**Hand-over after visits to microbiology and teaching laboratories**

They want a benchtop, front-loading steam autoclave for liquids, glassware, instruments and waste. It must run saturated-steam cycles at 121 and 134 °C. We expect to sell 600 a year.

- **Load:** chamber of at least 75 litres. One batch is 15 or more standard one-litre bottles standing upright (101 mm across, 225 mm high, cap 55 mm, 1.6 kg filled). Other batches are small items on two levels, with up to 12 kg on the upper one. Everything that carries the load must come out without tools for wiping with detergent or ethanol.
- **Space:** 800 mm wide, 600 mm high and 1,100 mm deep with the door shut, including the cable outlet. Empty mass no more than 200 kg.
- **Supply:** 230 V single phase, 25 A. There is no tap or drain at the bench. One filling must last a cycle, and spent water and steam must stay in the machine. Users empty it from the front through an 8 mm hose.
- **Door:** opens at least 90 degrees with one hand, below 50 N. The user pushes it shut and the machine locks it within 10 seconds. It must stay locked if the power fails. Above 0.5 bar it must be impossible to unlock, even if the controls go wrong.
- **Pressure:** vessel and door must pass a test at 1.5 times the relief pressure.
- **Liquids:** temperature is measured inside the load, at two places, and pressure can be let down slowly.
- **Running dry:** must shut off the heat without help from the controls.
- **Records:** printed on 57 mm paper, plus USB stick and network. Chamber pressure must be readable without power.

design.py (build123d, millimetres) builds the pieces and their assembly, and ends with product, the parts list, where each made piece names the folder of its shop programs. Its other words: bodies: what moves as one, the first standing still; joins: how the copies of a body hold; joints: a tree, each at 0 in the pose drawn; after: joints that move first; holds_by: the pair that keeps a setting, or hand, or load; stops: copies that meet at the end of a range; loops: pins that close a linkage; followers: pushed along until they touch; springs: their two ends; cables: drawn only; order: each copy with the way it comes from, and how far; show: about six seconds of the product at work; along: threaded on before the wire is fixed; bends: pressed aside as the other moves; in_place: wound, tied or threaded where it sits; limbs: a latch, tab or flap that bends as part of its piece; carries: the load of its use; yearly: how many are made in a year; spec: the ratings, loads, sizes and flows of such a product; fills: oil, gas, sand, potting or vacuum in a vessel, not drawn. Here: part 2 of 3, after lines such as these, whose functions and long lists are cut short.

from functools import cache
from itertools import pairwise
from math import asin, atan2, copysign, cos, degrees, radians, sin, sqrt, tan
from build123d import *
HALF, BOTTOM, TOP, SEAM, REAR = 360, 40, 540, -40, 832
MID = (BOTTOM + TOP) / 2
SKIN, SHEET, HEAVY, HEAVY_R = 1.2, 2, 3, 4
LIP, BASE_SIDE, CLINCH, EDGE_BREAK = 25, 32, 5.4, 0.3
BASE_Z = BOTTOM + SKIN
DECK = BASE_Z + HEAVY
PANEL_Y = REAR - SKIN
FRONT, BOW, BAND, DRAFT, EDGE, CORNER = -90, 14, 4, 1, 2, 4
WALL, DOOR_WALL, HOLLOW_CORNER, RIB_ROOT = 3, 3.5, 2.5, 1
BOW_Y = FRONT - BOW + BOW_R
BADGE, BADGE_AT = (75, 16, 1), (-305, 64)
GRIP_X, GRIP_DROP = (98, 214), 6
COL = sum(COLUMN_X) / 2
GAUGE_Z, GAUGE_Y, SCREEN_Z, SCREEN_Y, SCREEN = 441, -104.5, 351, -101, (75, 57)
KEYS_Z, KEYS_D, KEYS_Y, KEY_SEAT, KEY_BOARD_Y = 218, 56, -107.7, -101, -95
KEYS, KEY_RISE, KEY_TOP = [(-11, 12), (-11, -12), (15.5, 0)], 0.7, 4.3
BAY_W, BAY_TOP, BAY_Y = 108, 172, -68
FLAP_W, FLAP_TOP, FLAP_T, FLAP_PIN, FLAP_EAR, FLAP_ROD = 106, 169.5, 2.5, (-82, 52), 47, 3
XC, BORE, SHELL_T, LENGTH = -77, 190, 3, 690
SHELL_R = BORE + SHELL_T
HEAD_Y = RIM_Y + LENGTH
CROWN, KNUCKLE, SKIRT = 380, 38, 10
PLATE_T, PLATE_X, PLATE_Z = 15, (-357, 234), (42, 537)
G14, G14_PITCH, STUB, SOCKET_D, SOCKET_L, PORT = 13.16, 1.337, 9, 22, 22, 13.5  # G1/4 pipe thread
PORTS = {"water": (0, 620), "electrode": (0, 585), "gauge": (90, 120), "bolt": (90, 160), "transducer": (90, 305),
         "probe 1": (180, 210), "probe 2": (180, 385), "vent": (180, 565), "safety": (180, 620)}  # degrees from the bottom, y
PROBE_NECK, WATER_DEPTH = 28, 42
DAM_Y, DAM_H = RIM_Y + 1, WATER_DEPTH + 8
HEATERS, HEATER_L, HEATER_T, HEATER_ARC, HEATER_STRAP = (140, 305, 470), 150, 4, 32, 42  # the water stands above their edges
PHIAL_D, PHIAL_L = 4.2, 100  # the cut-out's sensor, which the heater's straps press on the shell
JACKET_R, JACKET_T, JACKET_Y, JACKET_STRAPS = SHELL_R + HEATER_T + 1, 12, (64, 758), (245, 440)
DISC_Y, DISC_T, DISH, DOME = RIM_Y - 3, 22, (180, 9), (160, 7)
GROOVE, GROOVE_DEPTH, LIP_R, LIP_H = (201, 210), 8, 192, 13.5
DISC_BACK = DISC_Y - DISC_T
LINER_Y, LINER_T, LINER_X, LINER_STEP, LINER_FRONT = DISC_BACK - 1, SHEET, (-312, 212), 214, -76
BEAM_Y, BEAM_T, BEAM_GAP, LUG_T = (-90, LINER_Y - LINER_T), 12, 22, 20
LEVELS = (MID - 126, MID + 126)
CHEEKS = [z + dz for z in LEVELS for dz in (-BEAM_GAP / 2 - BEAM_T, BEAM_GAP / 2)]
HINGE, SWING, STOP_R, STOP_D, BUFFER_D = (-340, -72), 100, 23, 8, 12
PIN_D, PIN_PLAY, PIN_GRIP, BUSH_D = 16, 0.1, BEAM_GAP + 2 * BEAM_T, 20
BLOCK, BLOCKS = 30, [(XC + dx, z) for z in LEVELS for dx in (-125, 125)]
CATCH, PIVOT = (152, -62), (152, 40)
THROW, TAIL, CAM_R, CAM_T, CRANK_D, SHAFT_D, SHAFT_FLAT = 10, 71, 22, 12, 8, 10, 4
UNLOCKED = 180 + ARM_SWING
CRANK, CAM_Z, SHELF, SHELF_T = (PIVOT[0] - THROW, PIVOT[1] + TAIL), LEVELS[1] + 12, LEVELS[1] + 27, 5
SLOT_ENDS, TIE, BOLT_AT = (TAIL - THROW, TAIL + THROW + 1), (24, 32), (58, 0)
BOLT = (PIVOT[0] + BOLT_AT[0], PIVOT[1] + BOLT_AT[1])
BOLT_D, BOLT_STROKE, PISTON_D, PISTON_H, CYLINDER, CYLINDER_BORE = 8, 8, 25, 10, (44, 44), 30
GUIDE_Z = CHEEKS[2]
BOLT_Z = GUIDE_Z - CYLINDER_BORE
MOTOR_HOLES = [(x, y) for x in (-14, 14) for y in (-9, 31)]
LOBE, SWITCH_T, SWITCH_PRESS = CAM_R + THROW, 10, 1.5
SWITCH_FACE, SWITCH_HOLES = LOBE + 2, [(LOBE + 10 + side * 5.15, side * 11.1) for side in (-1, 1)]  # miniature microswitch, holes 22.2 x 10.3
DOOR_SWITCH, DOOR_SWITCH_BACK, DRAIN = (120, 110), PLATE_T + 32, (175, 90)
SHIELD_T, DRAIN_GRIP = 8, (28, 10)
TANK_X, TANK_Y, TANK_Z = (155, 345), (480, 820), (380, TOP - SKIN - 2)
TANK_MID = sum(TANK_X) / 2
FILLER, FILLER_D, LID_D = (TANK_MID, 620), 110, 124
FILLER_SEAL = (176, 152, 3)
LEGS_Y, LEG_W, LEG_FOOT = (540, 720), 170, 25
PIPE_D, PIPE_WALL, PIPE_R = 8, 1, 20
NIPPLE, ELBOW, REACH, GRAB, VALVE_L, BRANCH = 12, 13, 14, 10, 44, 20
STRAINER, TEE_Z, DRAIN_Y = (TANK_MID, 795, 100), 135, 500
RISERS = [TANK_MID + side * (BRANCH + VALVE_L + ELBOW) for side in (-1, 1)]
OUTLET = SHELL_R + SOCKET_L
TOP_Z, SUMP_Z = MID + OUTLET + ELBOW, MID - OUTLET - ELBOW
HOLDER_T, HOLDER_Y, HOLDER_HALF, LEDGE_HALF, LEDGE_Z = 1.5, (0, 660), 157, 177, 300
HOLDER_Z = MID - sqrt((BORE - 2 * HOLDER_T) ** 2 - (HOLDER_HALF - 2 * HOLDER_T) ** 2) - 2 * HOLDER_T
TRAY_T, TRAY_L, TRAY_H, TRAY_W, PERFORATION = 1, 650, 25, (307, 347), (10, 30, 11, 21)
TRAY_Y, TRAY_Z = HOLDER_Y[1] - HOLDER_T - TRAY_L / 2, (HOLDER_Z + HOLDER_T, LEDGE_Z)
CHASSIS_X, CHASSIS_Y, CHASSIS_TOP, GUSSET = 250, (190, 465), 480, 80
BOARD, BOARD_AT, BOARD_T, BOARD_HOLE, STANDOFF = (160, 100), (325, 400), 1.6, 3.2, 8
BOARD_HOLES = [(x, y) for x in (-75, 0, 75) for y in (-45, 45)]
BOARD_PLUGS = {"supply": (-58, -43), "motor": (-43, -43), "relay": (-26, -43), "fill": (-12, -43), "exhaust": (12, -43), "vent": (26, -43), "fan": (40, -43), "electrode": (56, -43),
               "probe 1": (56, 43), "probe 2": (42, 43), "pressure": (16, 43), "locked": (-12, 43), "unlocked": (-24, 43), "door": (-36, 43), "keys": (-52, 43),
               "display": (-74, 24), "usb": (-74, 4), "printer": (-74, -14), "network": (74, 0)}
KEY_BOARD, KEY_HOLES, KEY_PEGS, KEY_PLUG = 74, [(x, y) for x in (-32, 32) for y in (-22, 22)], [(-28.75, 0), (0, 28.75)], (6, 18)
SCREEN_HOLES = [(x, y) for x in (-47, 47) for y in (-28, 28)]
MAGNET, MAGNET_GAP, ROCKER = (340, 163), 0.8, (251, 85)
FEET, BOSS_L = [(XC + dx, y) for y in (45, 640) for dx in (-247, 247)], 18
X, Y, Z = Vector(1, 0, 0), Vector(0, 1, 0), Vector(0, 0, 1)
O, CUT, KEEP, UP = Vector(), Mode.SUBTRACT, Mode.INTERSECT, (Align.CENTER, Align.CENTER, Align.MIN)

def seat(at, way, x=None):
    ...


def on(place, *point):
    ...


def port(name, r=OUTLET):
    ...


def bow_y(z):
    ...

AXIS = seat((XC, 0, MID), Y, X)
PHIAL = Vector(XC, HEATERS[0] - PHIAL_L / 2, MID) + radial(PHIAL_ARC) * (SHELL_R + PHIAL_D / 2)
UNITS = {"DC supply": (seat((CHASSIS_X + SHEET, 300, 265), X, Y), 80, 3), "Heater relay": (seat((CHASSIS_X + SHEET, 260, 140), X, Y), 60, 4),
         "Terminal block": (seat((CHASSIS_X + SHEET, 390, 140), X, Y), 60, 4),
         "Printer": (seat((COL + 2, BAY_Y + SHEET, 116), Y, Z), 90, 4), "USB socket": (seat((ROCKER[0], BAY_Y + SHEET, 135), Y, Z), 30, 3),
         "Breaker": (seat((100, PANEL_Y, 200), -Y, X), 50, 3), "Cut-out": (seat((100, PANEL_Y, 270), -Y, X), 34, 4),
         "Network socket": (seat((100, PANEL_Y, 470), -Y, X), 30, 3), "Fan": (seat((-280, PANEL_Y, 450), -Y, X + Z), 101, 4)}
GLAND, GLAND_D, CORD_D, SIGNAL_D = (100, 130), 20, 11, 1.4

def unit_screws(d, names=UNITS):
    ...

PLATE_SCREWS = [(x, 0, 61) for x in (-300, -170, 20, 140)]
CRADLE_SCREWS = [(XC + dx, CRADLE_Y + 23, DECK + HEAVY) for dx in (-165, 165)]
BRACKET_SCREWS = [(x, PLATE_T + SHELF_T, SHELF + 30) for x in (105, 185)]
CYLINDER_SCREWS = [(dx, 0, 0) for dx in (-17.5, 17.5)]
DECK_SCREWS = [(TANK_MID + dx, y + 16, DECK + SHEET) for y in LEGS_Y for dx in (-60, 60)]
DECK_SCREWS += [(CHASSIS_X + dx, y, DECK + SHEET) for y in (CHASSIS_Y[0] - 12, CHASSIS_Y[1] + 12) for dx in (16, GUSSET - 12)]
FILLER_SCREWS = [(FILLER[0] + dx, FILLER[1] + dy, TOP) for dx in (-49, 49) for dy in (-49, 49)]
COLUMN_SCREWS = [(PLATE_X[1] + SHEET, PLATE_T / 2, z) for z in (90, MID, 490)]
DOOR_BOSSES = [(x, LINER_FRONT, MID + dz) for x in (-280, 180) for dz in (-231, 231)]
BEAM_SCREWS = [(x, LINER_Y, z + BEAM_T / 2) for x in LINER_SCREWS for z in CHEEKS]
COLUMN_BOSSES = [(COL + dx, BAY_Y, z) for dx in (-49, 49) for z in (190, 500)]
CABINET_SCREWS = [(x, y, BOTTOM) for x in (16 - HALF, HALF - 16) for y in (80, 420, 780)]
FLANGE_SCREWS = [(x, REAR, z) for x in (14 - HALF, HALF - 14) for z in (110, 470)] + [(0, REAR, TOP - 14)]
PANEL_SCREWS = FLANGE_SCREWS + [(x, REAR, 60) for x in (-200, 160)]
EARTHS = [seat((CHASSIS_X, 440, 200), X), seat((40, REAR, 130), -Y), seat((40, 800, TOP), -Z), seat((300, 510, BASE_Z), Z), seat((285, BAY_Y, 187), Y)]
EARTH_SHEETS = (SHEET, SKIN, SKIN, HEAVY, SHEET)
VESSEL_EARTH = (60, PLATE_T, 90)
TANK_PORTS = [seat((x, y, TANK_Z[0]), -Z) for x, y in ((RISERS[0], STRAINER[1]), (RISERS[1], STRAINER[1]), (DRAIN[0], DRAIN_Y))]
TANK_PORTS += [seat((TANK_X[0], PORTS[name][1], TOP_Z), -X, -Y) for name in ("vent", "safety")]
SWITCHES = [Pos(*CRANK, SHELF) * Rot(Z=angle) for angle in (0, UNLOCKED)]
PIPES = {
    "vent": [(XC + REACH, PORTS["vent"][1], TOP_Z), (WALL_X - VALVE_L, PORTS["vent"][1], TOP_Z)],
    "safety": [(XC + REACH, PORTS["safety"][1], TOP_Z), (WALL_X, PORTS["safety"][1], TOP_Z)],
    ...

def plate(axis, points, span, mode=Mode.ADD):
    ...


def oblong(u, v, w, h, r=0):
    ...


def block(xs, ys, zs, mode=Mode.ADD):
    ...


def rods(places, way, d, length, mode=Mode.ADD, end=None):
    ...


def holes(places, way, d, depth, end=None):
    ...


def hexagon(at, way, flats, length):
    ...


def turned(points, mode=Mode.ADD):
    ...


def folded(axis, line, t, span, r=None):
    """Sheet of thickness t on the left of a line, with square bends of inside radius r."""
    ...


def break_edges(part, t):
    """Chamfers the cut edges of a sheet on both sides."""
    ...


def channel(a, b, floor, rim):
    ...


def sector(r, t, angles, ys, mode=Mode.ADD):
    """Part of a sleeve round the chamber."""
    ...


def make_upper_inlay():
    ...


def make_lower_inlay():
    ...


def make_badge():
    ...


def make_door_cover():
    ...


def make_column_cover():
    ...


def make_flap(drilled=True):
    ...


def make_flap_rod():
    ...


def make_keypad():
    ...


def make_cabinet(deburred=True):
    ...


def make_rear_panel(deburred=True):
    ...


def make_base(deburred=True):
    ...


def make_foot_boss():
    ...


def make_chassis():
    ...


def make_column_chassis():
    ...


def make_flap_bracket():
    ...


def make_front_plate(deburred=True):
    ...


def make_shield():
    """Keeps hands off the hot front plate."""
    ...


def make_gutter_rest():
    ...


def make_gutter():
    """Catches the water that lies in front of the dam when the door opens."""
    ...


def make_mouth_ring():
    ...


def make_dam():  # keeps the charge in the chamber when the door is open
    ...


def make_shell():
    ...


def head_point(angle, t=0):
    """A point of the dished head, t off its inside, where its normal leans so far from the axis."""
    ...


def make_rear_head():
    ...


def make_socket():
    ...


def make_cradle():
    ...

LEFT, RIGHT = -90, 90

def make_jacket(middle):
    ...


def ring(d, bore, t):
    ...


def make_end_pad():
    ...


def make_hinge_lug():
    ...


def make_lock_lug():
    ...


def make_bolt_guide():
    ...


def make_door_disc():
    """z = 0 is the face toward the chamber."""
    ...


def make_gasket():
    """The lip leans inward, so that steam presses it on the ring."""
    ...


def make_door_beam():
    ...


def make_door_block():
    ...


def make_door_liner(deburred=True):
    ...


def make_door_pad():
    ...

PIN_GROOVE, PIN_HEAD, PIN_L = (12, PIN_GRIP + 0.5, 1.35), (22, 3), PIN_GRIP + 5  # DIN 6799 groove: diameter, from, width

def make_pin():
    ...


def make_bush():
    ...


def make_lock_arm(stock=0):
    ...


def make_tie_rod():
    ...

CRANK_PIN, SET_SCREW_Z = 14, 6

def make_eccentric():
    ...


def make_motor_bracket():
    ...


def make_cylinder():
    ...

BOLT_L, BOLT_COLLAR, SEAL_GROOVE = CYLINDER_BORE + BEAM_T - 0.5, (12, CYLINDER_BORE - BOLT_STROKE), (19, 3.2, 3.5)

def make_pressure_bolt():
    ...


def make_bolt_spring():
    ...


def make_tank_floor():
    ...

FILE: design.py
def make_tank_hood():
    with BuildPart() as p:
        folded(Y, channel(*TANK_X[::-1], *TANK_Z[::-1]), SKIN, TANK_Y)
        holes([place.position for place in TANK_PORTS[3:]], X, PORT, SKIN)
        holes([(*FILLER, TANK_Z[1])], -Z, FILLER_D, SKIN)
        holes([(x, y, TANK_Z[1]) for x, y, _ in FILLER_SCREWS], -Z, CLINCH, SKIN)
    return p.part


def make_tank_leg():
    with BuildPart() as p:
        folded(X, [(LEG_FOOT, TANK_Z[0]), (0, TANK_Z[0]), (0, DECK), (LEG_FOOT, DECK)], SHEET, (-LEG_W / 2, LEG_W / 2))
        holes([(x - TANK_MID, y - LEGS_Y[0], z) for x, y, z in DECK_SCREWS[:2]], -Z, 5, SHEET)
    return p.part


def make_filler_seal():
    return ring(*FILLER_SEAL)


LID_T, LID_H, CUP_R, CUP_DEPTH, STICK_AT = 2, TOP - TANK_Z[1], 30, 16, -23


def make_lid():
    r, plug, top, floor = LID_D / 2, FILLER_D / 2 - 0.5, LID_H, LID_H - CUP_DEPTH
    with BuildPart() as p:
        turned([(0, floor), (CUP_R - 1, floor, 2), (CUP_R, top, 2), (r - 0.2, top, 2), (r, 0), (r - LID_T, 0), (r - LID_T - 0.2, top - LID_T), (plug + 0.1, top - LID_T),
                (plug - 0.1, -3), (plug - 1.5, -3), (plug - 1.7, top - LID_T), (CUP_R + LID_T, top - LID_T), (CUP_R + 1, floor - LID_T, 4), (0, floor - LID_T)])
        plate(X, [(-1.3, floor), (1.3, floor), (1, top), (-1, top)], (-CUP_R, CUP_R))
        rods([(0, 0, floor - LID_T)], -Z, 6.4, floor - LID_T - STICK_AT, end=6.2)
        holes([(0, 0, STICK_AT)], Z, 2.3, 8)
        holes([(0, 44, top)], -Z, 4, LID_T)  # breather
    return p.part


def make_dipstick():
    with BuildPart() as p:
        folded(Y, [(-6, STICK_AT - TRAY_T), (9, STICK_AT - TRAY_T), (9, -135)], TRAY_T, (-6, 6))
        holes([(0, 0, STICK_AT)], -Z, 3.3, TRAY_T)
        for z in (-45, -80, -115):
            plate(X, [(6, z - 1.5), (6, z + 1.5), (3, z)], (8, 11), CUT)
    return p.part


def make_drain_grip():
    """A tight sleeve on the nozzle's 17 mm hexagon."""
    d, high = DRAIN_GRIP
    with BuildPart() as p:
        turned([(0, 0), (d / 2, 0, 1), (d / 2, high, 1), (0, high)])
        with BuildSketch(Plane(O, z_dir=Z)):
            RegularPolygon(8.3, 6, major_radius=False)
        extrude(amount=high, mode=CUT)
    return p.part


def make_pipe(name):
    points = [Vector(point) for point in PIPES[name]]
    with BuildPart() as p:
        with BuildLine():
            FilletPolyline(*points, radius=PIPE_R) if len(points) > 2 else Line(*points)
        with BuildSketch(Plane(points[0], z_dir=points[1] - points[0])):
            Circle(PIPE_D / 2)
            Circle(PIPE_D / 2 - PIPE_WALL, mode=CUT)
        sweep()
    return p.part


# Trays
def make_tray_holder():
    t, (front, back) = HOLDER_T, HOLDER_Y
    side = [(HOLDER_HALF, HOLDER_Z), (HOLDER_HALF, LEDGE_Z - t), (LEDGE_HALF, LEDGE_Z - t), (LEDGE_HALF, LEDGE_Z + 18)]
    with BuildPart() as p:
        folded(Y, [(-x, z) for x, z in side[::-1]] + side, t, (front, back - 2.5 * t))
        folded(X, [(back - 10, HOLDER_Z), (back, HOLDER_Z), (back, HOLDER_Z + 18)], t, (-100, 100))
        for span in ((3.5 - LEDGE_HALF, -HOLDER_HALF - 2), (HOLDER_HALF + 2, LEDGE_HALF - 3.5)):
            folded(X, [(back - 10, LEDGE_Z - t), (back, LEDGE_Z - t), (back, LEDGE_Z + 14)], t, span)
        for y in (115, 330, 545):
            plate(Z, oblong(0, y, 230, 170, 15), (HOLDER_Z, HOLDER_Z + t), CUT)
            plate(X, oblong(y, (HOLDER_Z + LEDGE_Z) / 2 + 5, 170, 60, 15), (-HOLDER_HALF, HOLDER_HALF), CUT)
        break_edges(p.part, t)
    return p.part


def tray(width, t):
    end = 2 * t + 0.8  # the bends' width and a little flat
    with BuildPart() as p:
        folded(Y, channel(-width / 2, width / 2, 0, TRAY_H), t, (end - TRAY_L / 2, TRAY_L / 2 - end))
        folded(X, channel(-TRAY_L / 2, TRAY_L / 2, 0, TRAY_H), t, (end - width / 2, width / 2 - end))
        break_edges(p.part, t)
    return p.part


def make_small_tray():
    return tray(TRAY_W[0], HOLDER_T)


def make_large_tray():
    d, pitch, nx, ny = PERFORATION
    with BuildPart() as p:
        add(tray(TRAY_W[1], TRAY_T))
        with GridLocations(pitch, pitch, nx, ny):
            Cylinder(d / 2, TRAY_T, align=UP, mode=CUT)
            Cone(d / 2 + EDGE_BREAK, d / 2 - EDGE_BREAK, 2 * EDGE_BREAK, align=UP, mode=CUT)
        with Locations((0, 0, TRAY_T - 2 * EDGE_BREAK)), GridLocations(pitch, pitch, nx, ny):
            Cone(d / 2 - EDGE_BREAK, d / 2 + EDGE_BREAK, 2 * EDGE_BREAK, align=UP, mode=CUT)
    return p.part


def board(size, places):
    with BuildPart() as p:
        Box(*size, BOARD_T, align=UP)
        holes(places, Z, BOARD_HOLE, BOARD_T)
    return p.part


def make_control_board():
    return board(BOARD, BOARD_HOLES)


def make_key_board():
    return board((KEY_BOARD, KEY_BOARD), KEY_HOLES + KEY_PEGS)


# Bought parts
def make_screw(d, length, head="button"):
    across_head, high, key = {"button": (1.9 * d, 0.55 * d, 0.62 * d), "cap": (1.5 * d + 1, d, 0.75 * d + 0.3), "pan": (1.9 * d, 0.8 * d, 0.6 * d)}[head]
    with BuildPart() as p:
        turned([(0, -length), (d / 2, -length), (d / 2, 0), (across_head / 2, 0), (across_head / 2, high, 0.1 * d if head == "cap" else 0.45 * d), (0, high)])
        with BuildSketch(Plane.XY.offset(high)):
            RegularPolygon(key / 2, 6, major_radius=False)
        extrude(amount=-high / 2, mode=CUT)
    return p.part


def make_nut(d, flats, high):
    with BuildPart() as p:
        hexagon(O, Z, flats, high)
        Hole(d / 2)
    return p.part


def stepped(*steps, bore=0):
    """Rounds on the z axis, each (diameter, from, to); a negative diameter is a hexagon's flats."""
    with BuildPart() as p:
        for d, start, end in steps:
            rods([(0, 0, start)], Z, d, end - start) if d > 0 else hexagon((0, 0, start), Z, -d, end - start)
        if bore:
            Hole(bore / 2)
    return p.part


def make_clip():
    with BuildPart() as p:
        add(ring(23, PIN_GROOVE[0], 1.3))
        block((-5.2, 5.2), (0, 12), (0, 1.3), CUT)
    return p.part


def make_cup_seal():
    """Its lips stand 0.2 proud of groove and bore, and open toward the steam."""
    a, b = SEAL_GROOVE[0] / 2, PISTON_D / 2
    with BuildPart() as p:
        turned([(a - 0.2, 0), (a + 0.6, 0), (a + 1.1, 1.8), (b - 1.1, 1.8), (b - 0.6, 0), (b + 0.2, 0), (b - 0.2, 3.25), (a, 3.25)])
    return p.part


def make_foot_pad():
    with BuildPart() as p:
        turned([(0, 0), (12.5, 0), (16, 5.5, 1), (5, 12), (0, 12)])
    return p.part


PASSAGE = PIPE_D - 2 * PIPE_WALL


def make_fitting():
    with BuildPart() as p:
        add(stepped((G14, -STUB, 0), (-17, 0, 6), (11, 6, 9), (-14, 9, NIPPLE + GRAB), bore=PASSAGE))
        holes([(0, 0, NIPPLE)], Z, PIPE_D, GRAB)
    return p.part


def make_elbow():
    with BuildPart() as p:
        add(stepped((G14, -STUB, 0), (17, 0, 3)))
        block((-7, 10), (-7, 7), (3, ELBOW + 7))
        hexagon((10, 0, ELBOW), X, 14, REACH + GRAB - 10)
        holes([(0, 0, -STUB)], Z, PASSAGE, STUB + ELBOW + 4)
        holes([(0, 0, ELBOW)], X, PASSAGE - 0.5, REACH)
        holes([(REACH, 0, ELBOW)], X, PIPE_D, GRAB)
    return p.part


def make_tee():
    rise = TEE_Z - STRAINER[2] - BRANCH
    with BuildPart() as p:
        add(stepped((G14, -STUB, 0), (17, 0, rise - 9)))
        block((-BRANCH, BRANCH), (-9, 9), (rise - 9, rise + 9))
        holes([(0, 0, -STUB)], Z, PASSAGE - 0.5, STUB + rise)
        holes([(-BRANCH, 0, rise)], X, PASSAGE, 2 * BRANCH)
        for side in (-1, 1):
            holes([(side * BRANCH, 0, rise)], X * -side, G14, STUB + 2)
    return p.part


def make_strainer():
    with BuildPart() as p:
        block((-BRANCH, 14), (-14, 14), (-14, BRANCH))
        rods([O], Y, 26, 28)
        hexagon((0, 28, 0), Y, 27, 16)
        holes([(0, -8, 0)], Y, 14, 34)
        for way in (-X, Z):
            holes([O], way, PASSAGE, BRANCH)
            holes([way * BRANCH], -way, G14, STUB + 2)
    return p.part


GATE = Pos(-5, 0, 18) * Rot(Y=90)


def make_valve():
    with BuildPart() as p:
        add(stepped((G14, -STUB, 0)))
        Box(22, 22, VALVE_L, align=UP)
        rods([(11, 0, 18)], X, 28, 40)
        block((51, 59), (-8, 8), (12, 24))
        Hole(PASSAGE / 2)
        holes([(0, 0, VALVE_L)], -Z, G14, STUB + 2)
        holes([GATE.position], X, 8.1, 25)
    return p.part


def make_safety_valve():
    with BuildPart() as p:
        add(stepped((G14, -STUB, 0), (-17, 0, 8), (15, 8, 36), (4, 36, 43)))
        holes([(0, 0, -STUB)], Z, PASSAGE, 18)
        holes([(0, -8, 20)], Y, 6, 16)
        with Locations(Pos(0, 0, 50) * Rot(X=90)):
            Torus(9, 1)
    return p.part


def make_drain_valve():
    with BuildPart() as p:
        add(stepped((16, -PLATE_T, 0), (13, -PLATE_T - 5 - GRAB, -PLATE_T), (-21, 0, 8), bore=PASSAGE))
        holes([(0, 0, -PLATE_T - 5)], -Z, PIPE_D, GRAB)
        holes([(0, 0, 8)], -Z, 10, 12)
    return p.part


def make_drain_nozzle():
    with BuildPart() as p:
        add(stepped((8, -4, 3), (10, 3, 10), (-17, 10, 18), (8, 18, 28), (9.2, 28, 34)))  # barb for 8 mm hose
        holes([(0, 0, -2)], Z, 5, 36)
        holes([(-5, 0, 0.5)], X, 4, 10)
    return p.part


def make_heater():
    with BuildPart() as p:
        sector(SHELL_R, HEATER_T, (-HEATER_ARC, HEATER_ARC), (-HEATER_L / 2, HEATER_L / 2))
        rods([(XC, 0, MID - SHELL_R - 1)], -Z, 20, 22)  # shrouded terminals
    return p.part


def make_heater_strap():
    with BuildPart() as p:
        sector(SHELL_R + HEATER_T, 0.7, (-HEATER_ARC - 8, HEATER_ARC + 8), (-7, 7))
        sector(SHELL_R, 0.7, (HEATER_ARC + 8, 352 - HEATER_ARC), (-7, 7))
        for angle in (HEATER_ARC + 8, -HEATER_ARC - 8):
            sector(SHELL_R, HEATER_T + 0.7, (angle - 0.1, angle + 0.1), (-7, 7))
    return p.part


def make_motor():
    with BuildPart() as p:
        plate(Z, oblong(0, 11, 40, 58, 4), (0, 34))
        rods([(0, 40, 17)], Y, 31, 57)
        holes(MOTOR_HOLES, Z, 4, 9)
        holes([O], Z, SHAFT_D + 0.1, 8)
    return p.part


def make_motor_shaft():
    with BuildPart() as p:
        add(stepped((SHAFT_D, -19, 8)))
        block((-SHAFT_D, -SHAFT_FLAT), (-5, 5), (-19, -6), CUT)
    return p.part


def make_limit_switch():
    with BuildPart() as p:
        block((SWITCH_FACE, SWITCH_FACE + 16), (-14, 14), (-SWITCH_T, 0))
        holes([(SWITCH_FACE, 0, -5.5)], X, 3.1, 6)
        holes(SWITCH_HOLES, -Z, 3.2, SWITCH_T)
    return p.part


def make_switch_button(d, length):
    with BuildPart() as p:
        turned([(0, 0), (d / 2, 0, d / 3), (d / 2, length), (0, length)])
    return p.part


def make_door_switch():
    with BuildPart() as p:
        add(stepped((12, -38, DOOR_SWITCH_BACK - 22), (-17, DOOR_SWITCH_BACK - 22, DOOR_SWITCH_BACK)))
        holes([(0, 0, -38)], Z, 6.1, 26)
    return p.part


def make_unit(name):
    """A bought box behind its mounting face, with what shows through the panel or stands on it."""
    body, extra = {"DC supply": ((129, 97, 30), ((55, 64), (-40, 20), (30, 36))), "Heater relay": ((80, 100, 45), ((-29, 29), (-22, 22), (45, 73))),
                   "Terminal block": ((76, 40, 12), ((-24, 24), (-20, 20), (12, 32))), "Printer": ((100, 76, 46), ((-38, 38), (-35, 35), (-22, 0))),
                   "USB socket": ((40, 14, 30), ((-8, 8), (-4, 4), (-3, 0))), "Breaker": ((60, 36, 42), ((-16, 16), (-10, 10), (-8, 0))),
                   "Cut-out": ((44, 36, 36), ((-3.5, 3.5), (-3.5, 3.5), (-8, 0))), "Network socket": ((40, 22, 36), ((-8, 8), (-7, 7), (-2, 0)))}[name]
    with BuildPart() as p:
        Box(*body, align=UP)
        block(*extra)
        holes([(side * UNITS[name][1] / 2, 0, 0) for side in (-1, 1)], Z, UNITS[name][2], 9)
        if name == "Printer":
            block((18, 20), (-29, 29), (-22, -8), CUT)  # 57 mm paper
        if name == "USB socket":
            block((-6.25, 6.25), (-2.55, 2.55), (-3, 6), CUT)  # USB-A
        if name == "Network socket":
            block((-5.9, 5.9), (-4, 4), (-2, 12), CUT)  # RJ45
    return p.part


def make_fan():
    with BuildPart() as p:
        Box(80, 80, 25, rotation=(0, 0, 45), align=UP)
        Hole(38)
        rods([(0, 0, 2)], Z, 32, 23)
        with Locations((0, 0, 23.5)), PolarLocations(27, 4):
            Box(26, 4, 3)
        with Locations((0, 0, 12)), PolarLocations(25, 7):
            Box(22, 18, 1, rotation=(40, 0, 0))
        holes([(side * UNITS["Fan"][1] / 2, 0, 0) for side in (-1, 1)], Z, 4, 9)
    return p.part


def make_power_switch():
    with BuildPart() as p:
        Box(15, 21, 2, align=UP)
        block((-6.4, 6.4), (-9.5, 9.5), (-17, 0))
        for side in (-1, 1):
            plate(X, [(side * 9.5, -SHEET), (side * 10.1, -SHEET), (side * 9.5, -7)], (-3, 3))
        block((-5.1, 5.1), (-8.4, 8.4), (-5, 2), CUT)
    return p.part


def make_rocker():
    with BuildPart() as p:
        plate(X, [(-7.6, -2), (7.6, -2), (7.6, 5), (0, 3), (-7.6, 3)], (-5, 5))
    return p.part


def make_display():
    with BuildPart() as p:
        add(board((102, 66), SCREEN_HOLES).moved(Pos(Z=-BOARD_T)))
        Box(SCREEN[0] + 4, SCREEN[1] + 4, 6, align=UP)
        Box(*SCREEN, 8.5, align=UP)
        block((-10, 10), (-25, -17), (-8, -BOARD_T))
    return p.part


def make_screen():
    with BuildPart() as p:
        Box(SCREEN[0] - 4, SCREEN[1] - 4, 0.5, align=UP)
    return p.part


def make_gauge():
    with BuildPart() as p:
        turned([(17, 3), (17.6, 3), (17.6, 4), (17, 4), (17, 4.5), (20, 4.5), (22, 2, 1), (22, 0), (20, 0), (20, -24), (G14 / 2, -24), (G14 / 2, -34 - GRAB), (PIPE_D / 2, -34 - GRAB), (PIPE_D / 2, -34),
                (0, -34), (0, -1), (17, -1)])
    return p.part


def make_dial():
    with BuildPart() as p:
        add(ring(34, 1.6, 1))
        with BuildSketch(Plane.XY.offset(1)):
            with PolarLocations(13, 21, -45, 270, endpoint=True):
                Rectangle(3, 0.5)
        extrude(amount=-0.3, mode=CUT)
    return p.part


def make_pointer():
    with BuildPart() as p:
        add(stepped((1.5, -2, 0), (5, 0, 0.6)))
        plate(Z, [(-14.5, -0.3), (8.5, -1), (8.5, 1), (-14.5, 0.3)], (0, 0.6))
    return p.part


def make_gauge_clamp():
    with BuildPart() as p:
        turned([(21, -WALL), (23, -WALL), (23, -31), (G14 / 2, -31), (G14 / 2, -26), (21, -26)])
    return p.part


def make_key_switch():
    with BuildPart() as p:
        Box(6, 6, 3.5, align=UP)
        holes([(0, 0, 3.5)], -Z, 3.6, 2)
    return p.part


def make_bottle():
    """100 ml, with a GL45 neck."""
    with BuildPart() as p:
        turned([(0, 0), (28, 0, 5), (28, 62, 12), (20, 74), (20, 82), (22.35, 82), (22.35, 100), (15, 100), (15, 74), (25, 60, 8), (25, 3, 3), (0, 3)])
    return p.part


if __name__ == "__main__":
    pin, bush, socket, fitting, elbow = make_pin(), make_bush(), make_socket(), make_fitting(), make_elbow()
    m4, tapping, insert = make_screw(4, 8), make_screw(3, 8, "pan"), stepped((5, -6, 0), bore=4)
    valve, gate, arm, button, riser = make_valve(), stepped((8, 0, 16)), make_lock_arm(), make_switch_button(3, 6), make_pipe("riser")
    outlets = [place * Pos(Z=SOCKET_L) for place in TANK_PORTS]
    branches = [seat((TANK_MID + side * BRANCH, STRAINER[1], TEE_Z), X * side, Z) for side in (-1, 1)]
    valves = [*branches, outlets[3]]
    axles = [Pos(*at, z + PIN_GRIP / 2) for at in (HINGE, CATCH, PIVOT) for z in LEVELS]
    crown = AXIS * Pos(Z=HEAD_Y + head_point(asin(PORT / 2 / CROWN), SHELL_T)[1])
    gauge, keys, screen = (seat((COL, y, z), -Y, X) for y, z in ((GAUGE_Y, GAUGE_Z), (KEY_BOARD_Y, KEYS_Z), (SCREEN_Y + 9, SCREEN_Z)))
    control, rocker = seat((CHASSIS_X + STANDOFF, *BOARD_AT), X, Y), seat((ROCKER[0], BAY_Y, ROCKER[1]), -Y, X)
    door_switch, drain = seat((DOOR_SWITCH[0], 0, DOOR_SWITCH[1]), Y), seat((DRAIN[0], 0, DRAIN[1]), -Y)
    lid, eccentric, cylinder = Pos(*FILLER, TANK_Z[1]), Pos(PIVOT[0], CRANK[1], CAM_Z), Pos(*BOLT, GUIDE_Z)
    probes, badge = [port("probe 1"), port("probe 2")], Vector(BADGE_AT[0], bow_y(BADGE_AT[1]), BADGE_AT[1])

    def copies(part, places, way=None):
        return [(seat(place, way) if way else place) * part for place in places]

    assembly = Compound(children=[
        make_base(),  # Base-1
        *copies(make_foot_boss(), [Pos(*at, BASE_Z - BOSS_L) for at in FEET]),  # Foot boss
        *copies(make_foot_pad(), [Pos(*at) for at in FEET]),  # Foot pad
        *copies(stepped((7, 12, 13.5), (-11, 13.5, 17), (10, 17, 48)), [Pos(*at) for at in FEET]),  # Foot stem
        *copies(make_nut(10, 16, 5), [Pos(*at, BASE_Z - BOSS_L - 5) for at in FEET]),  # Foot nut
        make_front_plate(),  # Front plate-1
        make_shield(),  # Shield-1
        make_gutter_rest(),  # Gutter rest-1
        make_gutter(),  # Gutter-1
        AXIS * make_mouth_ring(),  # Mouth ring-1
        seat((XC, DAM_Y + SHELL_T, MID), -Y, X) * make_dam(),  # Dam-1
        make_shell(),  # Shell-1
        AXIS * Pos(Z=HEAD_Y) * make_rear_head(),  # Rear head-1
        *copies(socket, [*(port(name, SHELL_R) for name in PORTS), crown, *TANK_PORTS]),  # Socket
        crown * Pos(Z=SOCKET_L) * stepped((G14, -STUB, 0), (-17, 0, 7)),  # Test plug-1
        make_cradle(),  # Cradle-1
        *copies(make_hinge_lug(), [Pos(*HINGE, z) for z in LEVELS]),  # Hinge lug
        *copies(make_lock_lug(), [Pos(*PIVOT, z) for z in CHEEKS]),  # Lock lug
        cylinder * make_bolt_guide(),  # Bolt guide-1
        *copies(make_screw(6, 25, "cap"), PLATE_SCREWS, -Y),  # Plate screw
        *copies(make_screw(6, 14, "cap"), CRADLE_SCREWS, Z),  # Cradle screw
        *copies(stepped((8.7, -0.9, 0), (11, 0, 4), bore=6), [*(seat((x, PLATE_T + HEAVY, z), Y) for x, _, z in PLATE_SCREWS),
                                                              *(seat((x, y, BASE_Z), -Z) for x, y, _ in CRADLE_SCREWS)]),  # Base nut
        *copies(make_heater(), [Pos(Y=y) for y in HEATERS]),  # Heater
        seat(PHIAL, Y) * stepped((PHIAL_D, 0, PHIAL_L)),  # Sensing phial-1
        *copies(make_heater_strap(), [Pos(Y=y + side * HEATER_STRAP) for y in HEATERS for side in (-1, 1)]),  # Heater strap
        make_jacket(LEFT),  # Left jacket-1
        make_jacket(RIGHT),  # Right jacket-1
        AXIS * Pos(Z=JACKET_Y[1]) * make_end_pad(),  # End pad-1
        *copies(ring(2 * (JACKET_R + JACKET_T) + 1, 2 * (JACKET_R + JACKET_T), 12), [AXIS * Pos(Z=y) for y in JACKET_STRAPS]),  # Jacket strap
        port("electrode") * stepped((3, BORE - WATER_DEPTH - OUTLET, -STUB), (G14, -STUB, 0), (-17, 0, 8), (6, 8, 16)),  # Electrode-1
        port("transducer") * stepped((G14, -STUB, 0), (-19, 0, 8), (10, 8, 28), (22, 28, 62)),  # Transducer-1
        *copies(stepped((6, -PROBE_NECK, -STUB), (G14, -STUB, 0), (-17, 0, 7), (-12, 7, 18)), probes),  # Probe gland
        *copies(stepped((4, -85, -35)), probes),  # Probe
        seat((XC, DISC_Y, MID), -Y, X) * make_door_disc(),  # Door disc-1
        seat((XC, DISC_Y - GROOVE_DEPTH, MID), Y) * make_gasket(),  # Gasket-1
        make_door_liner(),  # Door liner-1
        *copies(m4, BEAM_SCREWS, Y),  # Liner screw
        seat((XC, BEAM_Y[1], MID), -Y, X) * make_door_pad(),  # Door pad-1
        *copies(make_door_beam(), [Pos(Z=z) for z in CHEEKS]),  # Door beam
        *copies(make_door_block(), [seat((x, DISC_BACK, z), -Y, X) for x, z in BLOCKS]),  # Door block
        *copies(make_screw(8, 40, "cap"), [(x, DISC_BACK - BLOCK, z) for x, z in BLOCKS], -Y),  # Disc screw
        *copies(stepped((STOP_D, 0, 45)), [Pos(HINGE[0] + STOP_R, HINGE[1], z - 22.5) for z in LEVELS]),  # Stop pin
        *copies(ring(BUFFER_D, STOP_D, BEAM_GAP), [Pos(HINGE[0] + STOP_R, HINGE[1], z - BEAM_GAP / 2) for z in LEVELS]),  # Stop buffer
        *copies(pin, axles),  # Pin
        *copies(make_clip(), [place * Pos(Z=-PIN_GROOVE[1] - 1.3) * Rot(Z=180 * (k > 3)) for k, place in enumerate(axles)]),  # Pin clip
        *copies(bush, [seat((*at, z + side * LUG_T / 2), Z * side) for at, side in ((HINGE, 1), (PIVOT, -1)) for z in LEVELS]),  # Bush
        make_door_cover(),  # Door cover-1
        make_upper_inlay(),  # Upper inlay-1
        make_lower_inlay(),  # Lower inlay-1
        seat(badge, badge - Vector(badge.X, BOW_Y, MID), X) * make_badge(),  # Badge-1
        *copies(insert, DOOR_BOSSES + COLUMN_BOSSES, Y),  # Insert
        *copies(m4, [Vector(b) + Y * t for group, t in ((DOOR_BOSSES, LINER_T), (COLUMN_BOSSES, SHEET)) for b in group], Y),  # Cover screw
        *copies(arm, [Pos(*PIVOT, z) for z in LEVELS]),  # Lock arm
        Pos(*PIVOT, LEVELS[0] + LUG_T / 2) * Pos(*TIE) * make_tie_rod(),  # Tie rod-1
        *copies(make_screw(8, 35, "cap"), [Pos(*PIVOT) * seat((*TIE, z + side * LUG_T / 2), Z * side) for z, side in zip(LEVELS, (-1, 1))]),  # Tie screw
        make_motor_bracket(),  # Motor bracket-1
        *copies(make_screw(6, 16, "cap"), BRACKET_SCREWS, Y),  # Bracket screw
        Pos(*CRANK, SHELF + SHELF_T) * make_motor(),  # Lock motor-1
        Pos(*CRANK, SHELF + SHELF_T) * make_motor_shaft(),  # Motor shaft-1
        *copies(make_screw(4, 12), [(CRANK[0] + x, CRANK[1] + y, SHELF) for x, y in MOTOR_HOLES], -Z),  # Motor screw
        eccentric * make_eccentric(),  # Eccentric-1
        eccentric * seat((-THROW - SHAFT_FLAT - 8, 0, SET_SCREW_Z), -X) * stepped((6, -8, 0)),  # Set screw-1
        *copies(make_limit_switch(), SWITCHES),  # Limit switch
        *copies(button, [place * seat((LOBE - out, 0, -5.5), X) for place, out in zip(SWITCHES, (0, SWITCH_PRESS))]),  # Limit button
        *copies(make_screw(3, 14, "pan"), [on(place, *hole, -SWITCH_T) for place in SWITCHES for hole in SWITCH_HOLES], -Z),  # Switch screw
        door_switch * make_door_switch(),  # Door switch-1
        door_switch * Pos(Z=LINER_Y) * make_switch_button(6, 31),  # Door button-1
        door_switch * Pos(Z=PLATE_T) * make_nut(12, 18, 6),  # Switch nut-1
        cylinder * make_cylinder(),  # Cylinder-1
        Pos(*BOLT, BOLT_Z) * make_pressure_bolt(),  # Pressure bolt-1
        Pos(*BOLT, BOLT_Z + sum(SEAL_GROOVE[1:]) - 3.25) * make_cup_seal(),  # Piston seal-1
        Pos(*BOLT, BOLT_Z + PISTON_H) * make_bolt_spring(),  # Bolt spring-1
        *copies(make_screw(4, 55, "cap"), [on(cylinder, x, y, -CYLINDER[1]) for x, y, _ in CYLINDER_SCREWS], -Z),  # Cylinder screw
        make_tank_floor(),  # Tank floor-1
        make_tank_hood(),  # Tank hood-1
        *copies(make_tank_leg(), [Pos(TANK_MID, y) for y in LEGS_Y]),  # Tank leg
        lid * make_filler_seal(),  # Filler seal-1
        lid * make_lid(),  # Lid-1
        lid * make_dipstick(),  # Dipstick-1
        lid * seat((0, 0, STICK_AT - TRAY_T), -Z) * tapping,  # Dipstick screw-1
        TANK_PORTS[4] * seat((0, 0, -SKIN), -Z, Y) * make_safety_valve(),  # Safety valve-1
        Pos(*STRAINER) * make_strainer(),  # Strainer-1
        Pos(*STRAINER) * Pos(Z=BRANCH) * make_tee(),  # Tee-1
        *copies(valve, valves),  # Solenoid valve
        *copies(gate, [place * GATE for place in valves]),  # Valve plunger
        *copies(fitting, [*outlets[:3], valves[2] * Pos(Z=VALVE_L), outlets[4], TANK_PORTS[1] * seat((0, 0, -SKIN), -Z),
                          Pos(*STRAINER) * seat(X * -BRANCH, -X), port("gauge"), port("bolt")]),  # Fitting
        *copies(elbow, [*(place * Pos(Z=VALVE_L) for place in branches), port("water"), port("vent"), port("safety"),
                        cylinder * seat((0, 0, -CYLINDER[1]), -Z, X)]),  # Elbow
        *copies(riser, [Pos(x, STRAINER[1]) for x in RISERS]),  # Riser
        make_pipe("vent"),  # Vent pipe-1
        make_pipe("safety"),  # Safety pipe-1
        make_pipe("water"),  # Water pipe-1
        make_pipe("drain"),  # Drain pipe-1
        make_pipe("gauge"),  # Gauge pipe-1
        make_pipe("bolt"),  # Bolt pipe-1
        make_pipe("coil"),  # Cooling coil-1
        drain * make_drain_valve(),  # Drain valve-1
        drain * make_drain_nozzle(),  # Drain nozzle-1
        drain * Pos(Z=10) * make_drain_grip(),  # Drain grip-1
        make_chassis(),  # Chassis-1
        *copies(m4, DECK_SCREWS, Z),  # Deck screw
        *copies(ring(4.2, 3, STANDOFF), [control * Pos(*at, -STANDOFF) for at in BOARD_HOLES]),  # Standoff
        control * make_control_board(),  # Control board-1
        *copies(make_screw(3, 5, "pan"), [control * Pos(*at, BOARD_T) for at in BOARD_HOLES]),  # Board screw
        UNITS["DC supply"][0] * make_unit("DC supply"),  # DC supply-1
        UNITS["Heater relay"][0] * make_unit("Heater relay"),  # Heater relay-1
        UNITS["Terminal block"][0] * make_unit("Terminal block"),  # Terminal block-1
        UNITS["Printer"][0] * make_unit("Printer"),  # Printer-1
        UNITS["USB socket"][0] * make_unit("USB socket"),  # USB socket-1
        UNITS["Breaker"][0] * make_unit("Breaker"),  # Breaker-1
        UNITS["Cut-out"][0] * make_unit("Cut-out"),  # Cut-out-1
        UNITS["Network socket"][0] * make_unit("Network socket"),  # Network socket-1
        UNITS["Fan"][0] * make_fan(),  # Fan-1
        *copies(m4, unit_screws(4)),  # Unit screw
        *copies(make_screw(3, 5, "pan"), unit_screws(3)),  # Small screw
        *copies(stepped((4, 0, 12)), EARTHS),  # Earth stud
        *copies(make_nut(4, 7, 4), [place * Pos(Z=t) for place, t in zip(EARTHS, EARTH_SHEETS)]),  # Earth nut
        seat(VESSEL_EARTH, Y) * m4,  # Earth screw-1
        make_column_chassis(),  # Column chassis-1
        *copies(m4, COLUMN_SCREWS, X),  # Column screw
        make_column_cover(),  # Column cover-1
        make_flap_bracket(),  # Flap bracket-1
        make_flap(),  # Flap-1
        seat((COL, *FLAP_PIN), X) * make_flap_rod(),  # Flap rod-1
        seat((MAGNET[0], BAY_Y - MAGNET_GAP, MAGNET[1]), -Y) * stepped((6, 0, 3)),  # Flap magnet-1
        rocker * make_power_switch(),  # Power switch-1
        rocker * make_rocker(),  # Rocker-1
        gauge * make_gauge(),  # Gauge-1
        gauge * Pos(Z=-1) * make_dial(),  # Gauge dial-1
        gauge * Pos(Z=1) * Rot(Z=-9) * make_pointer(),  # Gauge pointer-1
        gauge * stepped((35, 3, 4)),  # Gauge window-1
        gauge * make_gauge_clamp(),  # Gauge clamp-1
        screen * make_display(),  # Display-1
        screen * Pos(Z=8.5) * make_screen(),  # Screen-1
        keys * make_keypad(),  # Keypad-1
        keys * Pos(Z=-BOARD_T) * make_key_board(),  # Key board-1
        *copies(make_key_switch(), [keys * Pos(*at) for at in KEYS]),  # Key switch
        *copies(stepped((3.5, 2, KEY_TOP)), [keys * Pos(*at) for at in KEYS]),  # Key button
        *copies(tapping, [on(place, *at, -BOARD_T) for place, group in ((screen, SCREEN_HOLES), (keys, KEY_HOLES)) for at in group], Y),  # Panel screw
        make_cabinet(),  # Cabinet-1
        *copies(stepped((CLINCH, -0.9, 0), (7.9, 0, 2), bore=4), [seat(Vector(s) + way * depth, way) for screws, way, depth in (
            (FLANGE_SCREWS, -Y, 2 * SKIN), (DECK_SCREWS, -Z, SHEET + HEAVY), (CABINET_SCREWS, Z, SKIN + HEAVY), (PANEL_SCREWS[5:], -Y, SKIN + HEAVY),
            (FILLER_SCREWS, Z, TANK_Z[1] - TOP)) for s in screws]),  # Clinch nut
        *copies(make_screw(4, 5), FILLER_SCREWS, Z),  # Filler screw
        *copies(m4, CABINET_SCREWS, -Z),  # Cabinet screw
        make_rear_panel(),  # Rear panel-1
        *copies(m4, PANEL_SCREWS, Y),  # Rear screw
        seat((GLAND[0], REAR, GLAND[1]), Y) * stepped((GLAND_D, -9, 0), (-24, 0, 4), (19, 4, 7), (-24, 7, 28), bore=CORD_D),  # Cord gland-1
        seat((GLAND[0], PANEL_Y, GLAND[1]), -Y) * make_nut(GLAND_D, 26, 6),  # Gland nut-1
        Pos(X=XC) * make_tray_holder(),  # Tray holder-1
        Pos(XC, TRAY_Y, TRAY_Z[0]) * make_small_tray(),  # Small tray-1
        Pos(XC, TRAY_Y, TRAY_Z[1]) * make_large_tray(),  # Large tray-1
        *copies(make_bottle(), [Pos(XC, PORTS[name][1], TRAY_Z[1] + TRAY_T) for name in ("probe 1", "probe 2")]),  # Bottle
    ])


# Words for the product's lists
def n(name, first=1, last=None):
    return [f"{name}-{k}" for k in range(first, (last or first) + 1)]


def ones(*names):
    return [f"{name}-1" for name in names]


def put(copies, way=None, travel=100):
    return {"put": copies, "from": way, "travel": travel} if way else {"put": copies}


def via(copies, *path):
    return {"put": copies, "path": path}


def wound(copies):
    return {"put": copies, "in_place": "wound"}


def group(name, *steps):
    return {"group": name, "steps": steps}


def made(material, finish, *names):
    return {name: {"folder": name.lower().replace(" ", "_"), "material": material, "finish": finish} for name in names}


def standard(size, *names):
    return {name: {"bought": size, "finish": "stainless steel"} for name in names}


def bought(what, material, finish, grams, *threads, **more):
    return {"bought": what, "material": material, "finish": finish, "grams": grams, "threads": list(threads), **more}


def thread(male, d, pitch, start, end):
    return {"male": male, "d": d, "pitch": pitch, "from": start, "to": end}


def g14(at, way):
    return thread(False, G14, G14_PITCH, at, Vector(at) + way * (STUB + 2))


def taps(places, d):
    return [thread(False, d, {3: 0.5, 4: 0.7}[d], (x, y, 0), (x, y, 9)) for x, y in places]


def boxed(name, what, material, finish, grams):
    return {name: bought(what, material, finish, grams, *taps([(side * UNITS[name][1] / 2, 0) for side in (-1, 1)], UNITS[name][2]))}


def hinge(name, at, axis, span=None, **more):
    return {"name": name, "type": "hinge", "on": "frame", "moves": name, "at": at, "axis": axis, **({"range": span} if span else {}), **more}


def slide(name, at, axis, span, **more):
    return {**hinge(name, at, axis, span, **more), "type": "slide"}


def cable(d, colour, *points, last="frame"):
    points = [Vector(p) for p in points]
    ways = [(b - a).normalized() for a, b in zip(points[:1] + points[:-1], points[1:] + points[-1:])]
    return {"d": d, "finish": f"{colour} rubber", "through": [[last if k == len(points) - 1 else "frame", p, w] for k, (p, w) in enumerate(zip(points, ways))]}


def pair(*points, d=1.6, colours=("red", "black")):
    return [cable(d, colour, *[Vector(p) + Y * side * d * 0.6 + Z * side * d * 0.6 * (0 < k < len(points) - 1) for k, p in enumerate(points)]) for colour, side in zip(colours, (-1, 1))]


def act(name, joint, move, grip, at, by, curve, source="worked"):
    return {"act": name, "joint": joint, "from": move[0], "to": move[1], "grip": grip, "at": at, "hold": "Base-1", "by": by, "curve": curve, "source": source}


WHITE, PAINT, STEEL, MALE = "#ececec plastic", "#e9e9e9 paint", "stainless steel", thread(True, G14, G14_PITCH, O, -Z * STUB)
GAUGE, DISPLAY, MOTOR = "pressure gauge 40 mm, -1 to 4 bar, with clamp", "colour display module 3.5 inch, serial, 5 V 0.8 W", "worm gearmotor 24 V 10 W, 5 rpm, 7 Nm, self-locking"
VALVE, FOOT, PROBE = "direct-acting solenoid valve G1/4 for steam, normally closed, 24 V 6 W", "swivel levelling foot M10 x 32", "flexible PT100 load probe with gland G1/4"
LIMIT, PLUNGER, POWER, COCK = "microswitch 24 V 3 A", "plunger door switch M12, 24 V 3 A, rated to 125 C", "rocker switch 250 V 10 A", "drain valve M16 with barb for 8 mm hose"
TACTILE, KEY_NAMES, BUTTONS = "tactile switch 6 x 6 x 4.3, 2.6 N", ("up key", "down key", "start key"), ("up button", "down button", "start button")
VALVES, LIMITS, PROBES = ("fill valve", "exhaust valve", "vent valve"), ("locked switch", "unlocked switch"), ("probe 1", "probe 2")
VALVE_AT = [(TANK_MID + side * (BRANCH + 18), STRAINER[1], TEE_Z) for side in (-1, 1)] + [(TANK_X[0] - SOCKET_L - 18, PORTS["vent"][1], TOP_Z)]
BOARD_X, COILS = CHASSIS_X + STANDOFF + BOARD_T, [Vector(at) + way * 59 for at, way in zip(VALVE_AT, (Z, Z, -Y))]
HEATER_AT = [Vector(XC, y, MID - SHELL_R - 23) for y in HEATERS]
JACKETS, OPENED = ones("Left jacket", "Right jacket"), {"lock": UNLOCKED, "door": SWING}
DESIGN_BAR, GRIP = 2.8, (sum(GRIP_X) / 2, FRONT + DOOR_WALL, BOTTOM)
DUCT, MAINS = [(146, 700, 190), (146, 510, 190), (175, 478, 190), (300, 485, 190)], ("brown", "blue")

PLUGS = {name: (BOARD_X, BOARD_AT[0] + u, BOARD_AT[1] + v) for name, (u, v) in BOARD_PLUGS.items()}


def from_board(name, *points):
    return [PLUGS[name], Vector(PLUGS[name]) + X * 35, *points]


product = {
    "name": "Benchtop steam autoclave, 85 L",
    "yearly": 600,
    "pieces": {
        **made("PC-ABS V0", WHITE, "Door cover", "Column cover", "Flap"), **made("PP", WHITE, "Lid"), **made("PC", "#c4101e plastic", "Upper inlay", "Lower inlay"),
        **made("aluminium 5052-H32", "#d9d0c3 paint", "Badge"), **made("silicone", "#7c7c7e rubber", "Keypad", "Drain grip", "Gutter"), **made("silicone", "#c4472f rubber", "Gasket"),
        **made("steel DC01", PAINT, "Cabinet", "Rear panel", "Column chassis", "Flap bracket"),
        **made("structural steel S355", PAINT, "Base"), **made("mild steel S235", PAINT, "Foot boss"),
        **made("galvanised steel DX51D", "zinc steel", "Chassis"), **made("mild steel S235", "zinc steel", "Motor bracket"),
        **made("stainless steel 316L", STEEL, "Mouth ring", "Shell", "Rear head", "Socket", "Door disc", "Tray holder", "Small tray", "Large tray"),
        **made("stainless steel 304", STEEL, "Front plate", "Gutter rest", "Cradle", "Hinge lug", "Lock lug", "Bolt guide", "Door liner", "Tank floor", "Tank hood", "Tank leg", "Dipstick",
               "Pressure bolt", "Bolt spring", "Flap rod"),
        **made("stainless steel 420", STEEL, "Pin"), **made("structural steel S355", "black paint", "Door beam", "Door block"),
        **made("alloy steel 42CrMo4", "blackened steel", "Lock arm", "Eccentric"), **made("free-cutting steel 11SMnPb30", "zinc steel", "Tie rod"),
        **made("phosphor bronze", "bronze", "Bush"), **made("brass C360", "brass", "Cylinder"), **made("foam", "black foam", "Filler seal"),
        **made("ceramic fibre board", "#e6dfc6 felt", "Left jacket", "Right jacket", "End pad", "Door pad"),
        **made("copper", "copper", "Riser", "Vent pipe", "Safety pipe", "Water pipe", "Drain pipe", "Gauge pipe", "Bolt pipe", "Cooling coil"),
        **made("FR4", "green plastic", "Control board", "Key board"), **made("stainless steel 316L", STEEL, "Dam"),
        **standard("ISO7380 M4x8", "Cover screw", "Liner screw", "Deck screw", "Unit screw", "Column screw", "Cabinet screw", "Rear screw"), **standard("ISO7380 M4x5", "Filler screw"),
        **standard("ISO4762 M6x14", "Cradle screw"), **standard("ISO4762 M6x25", "Plate screw"), **standard("ISO4762 M4x55", "Cylinder screw"),
        **standard("ISO4762 M8x40, thread lock", "Disc screw"), **standard("ISO4762 M8x35, thread lock", "Tie screw"), **standard("ISO4026 M6x8, thread lock", "Set screw"),
        **standard("ISO4762 M6x16, thread lock", "Bracket screw"), **standard("ISO7380 M4x12, thread lock", "Motor screw"), **standard("ISO7045 M3x14", "Switch screw"),
        **standard("ISO7045 M3x5", "Board screw", "Small screw"), **standard("TAPPING 3x8", "Panel screw", "Dipstick screw"),
        **standard("ISO4035 M10", "Foot nut"), **standard("ISO4035 M12x1", "Switch nut"), **standard("STUD M4x12", "Earth stud"), **standard("STANDOFF M3x8", "Standoff"),
        **standard("CLINCH M4", "Clinch nut"), **standard("CLINCH M6", "Base nut"), **standard("DIN6799 12", "Pin clip"),
        "Insert": {"bought": "INSERT M4x6"}, "Flap magnet": {"bought": "MAGNET 6x3"},
        "Stop pin": bought("grooved pin ISO 8740 8 x 45", "stainless steel 303", STEEL, 18),
        "Stop buffer": bought("polyurethane buffer sleeve 12 x 8 x 22", "polyurethane rubber", "black rubber", 1.5),
        "Shield": bought("closed-cell silicone sponge 8 mm, self-adhesive, cut to outline", "foam", "black foam", 260),
        "Piston seal": bought("U-cup piston seal 25 x 19 x 3.25, FKM", "rubber FKM", "black rubber", 1),
        "Cord gland": bought("cable gland M20 x 1.5 with strain relief, for 7 to 13 mm", "PA6", "grey plastic", 12, thread(True, GLAND_D, 1.5, O, -Z * 9)),
        "Earth screw": bought("screw M4 x 8 with captive toothed lock washer", "stainless steel 304", STEEL, 1.3, thread(True, 4, 0.7, O, -Z * 8)),
        "Earth nut": bought("nut M4 with captive toothed lock washer", "mild steel S235", "zinc steel", 1, thread(False, 4, 0.7, O, Z * 4)),
        "Gland nut": bought("lock nut M20 x 1.5", "PA6", "grey plastic", 2, thread(False, GLAND_D, 1.5, O, Z * 6)),
        "Foot pad": bought(FOOT, "PA6", "black plastic", 7), "Foot stem": bought(FOOT, "mild steel S235", "zinc steel", 23, thread(True, 10, 1.5, Z * 17, Z * 48)),
        "Heater": bought("curved mica heater 230 V 1500 W, steel sheath", "stainless steel 304", STEEL, 650),
        "Sensing phial": bought("phial 4.2 x 100 at the end of the cut-out's capillary, supplied with it", "stainless steel 304", STEEL, 5),
        "Heater strap": bought("band clamp 14 x 0.7", "stainless steel 304", STEEL, 95, flexible=True),
        "Jacket strap": bought("band clamp 12 x 0.5", "stainless steel 304", STEEL, 65, flexible=True),
        "Test plug": bought("hexagon plug G1/4", "stainless steel 316", STEEL, 24, MALE),
        "Electrode": bought("water level electrode G1/4, PTFE insulated", "stainless steel 316", STEEL, 28, MALE),
        "Transducer": bought("pressure transducer G1/4 with cooling neck, 0 to 5 bar absolute, 5 V", "stainless steel 316", STEEL, 90, MALE),
        "Probe gland": bought(PROBE, "stainless steel 316", STEEL, 35, MALE), "Probe": bought(PROBE, "stainless steel 316", STEEL, 6),
        "Lock motor": bought(MOTOR, "zinc", "zinc steel", 340, *taps(MOTOR_HOLES, 4)), "Motor shaft": bought(MOTOR, "steel C45", "steel", 10),
        "Limit switch": bought(LIMIT, "PBT-GF30 V0", "black plastic", 6), "Limit button": bought(LIMIT, "acetal (POM)", "red plastic", 0.1),
        "Door switch": bought(PLUNGER, "brass C360", "chrome", 45, thread(True, 12, 1, Z * (DOOR_SWITCH_BACK - 22), -Z * 38)), "Door button": bought(PLUNGER, "stainless steel 303", STEEL, 3),
        "Safety valve": bought("safety relief valve G1/4 with pull ring, 2.8 bar", "brass CW617N", "brass", 60, MALE),
        "Strainer": bought("angle strainer G1/4 with mesh and cap", "brass CW617N", "brass", 220, g14(-X * BRANCH, X), g14(Z * BRANCH, -Z)),
        "Tee": bought("branch tee G1/4", "brass CW617N", "brass", 80, MALE, *[g14((side * BRANCH, 0, TEE_Z - STRAINER[2] - BRANCH), X * -side) for side in (-1, 1)]),
        "Solenoid valve": bought(VALVE, "brass CW617N", "brass", 260, MALE, g14(Z * VALVE_L, -Z)), "Valve plunger": bought(VALVE, "stainless steel 430", STEEL, 6),
        "Fitting": bought("compression fitting G1/4 for 8 mm tube", "brass CW617N", "brass", 32, MALE),
        "Elbow": bought("compression elbow G1/4 for 8 mm tube", "brass CW617N", "brass", 50, MALE),
        "Drain valve": bought(COCK, "brass CW617N", "chrome", 50, thread(True, 16, 1.5, O, -Z * PLATE_T), thread(False, 10, 1.5, Z * 8, O)),
        "Drain nozzle": bought(COCK, "brass CW617N", "chrome", 25, thread(True, 10, 1.5, Z * 10, Z * 3)),
        **boxed("DC supply", "enclosed power supply 230 V to 24 V 100 W, fused", "aluminium 5052-H32", "aluminium", 340),
        **boxed("Heater relay", "solid-state relay 230 V 40 A on its heat sink", "aluminium 6063-T6", "black anodised aluminium", 600),
        **boxed("Terminal block", "shrouded mains terminal block 32 A, with a 2 A fuse terminal for the controls", "PA6 V0", "grey plastic", 70),
        **boxed("Printer", "thermal panel printer for 57 mm rolls, 24 V 10 W", "ABS V0", "black plastic", 190),
        **boxed("USB socket", "USB-A host module, serial, 5 V", "ABS V0", "black plastic", 15),
        **boxed("Breaker", "two-pole circuit breaker 250 V 25 A", "PA6 V0", "black plastic", 90),
        **boxed("Cut-out", "capillary thermostat, thermal cut-out 200 C, 25 A, manual reset", "bakelite", "black plastic", 80),
        **boxed("Network socket", "RJ45 Ethernet module, serial, 5 V", "ABS V0", "black plastic", 20), **boxed("Fan", "fan 80 mm, 24 V 2 W", "PBT-GF30 V0", "black plastic", 80),
        "Power switch": bought(POWER, "PA6 V0", "black plastic", 4), "Rocker": bought(POWER, "PA6 V0", "green plastic", 1),
        "Gauge": bought(GAUGE, "stainless steel 304", "chrome", 70, thread(True, G14, G14_PITCH, -Z * 24, -Z * 44)),
        "Gauge dial": bought(GAUGE, "aluminium 5052-H32", "black paint", 2), "Gauge pointer": bought(GAUGE, "aluminium 5052-H32", "white paint", 0.1),
        "Gauge window": bought(GAUGE, "glass", "clear", 2), "Gauge clamp": bought(GAUGE, "steel DC01", "zinc steel", 40, thread(False, G14, G14_PITCH, -Z * 26, -Z * 31)),
        "Display": bought(DISPLAY, "FR4", "black plastic", 55), "Screen": bought(DISPLAY, "glass", "white plastic", 5),
        "Key switch": bought(TACTILE, "PA6", "black plastic", 0.2), "Key button": bought(TACTILE, "PA6", "black plastic", 0.02),
        "Bottle": bought("laboratory bottle 100 ml, GL45", "borosilicate glass 3.3", "clear", 130, prop=True)},
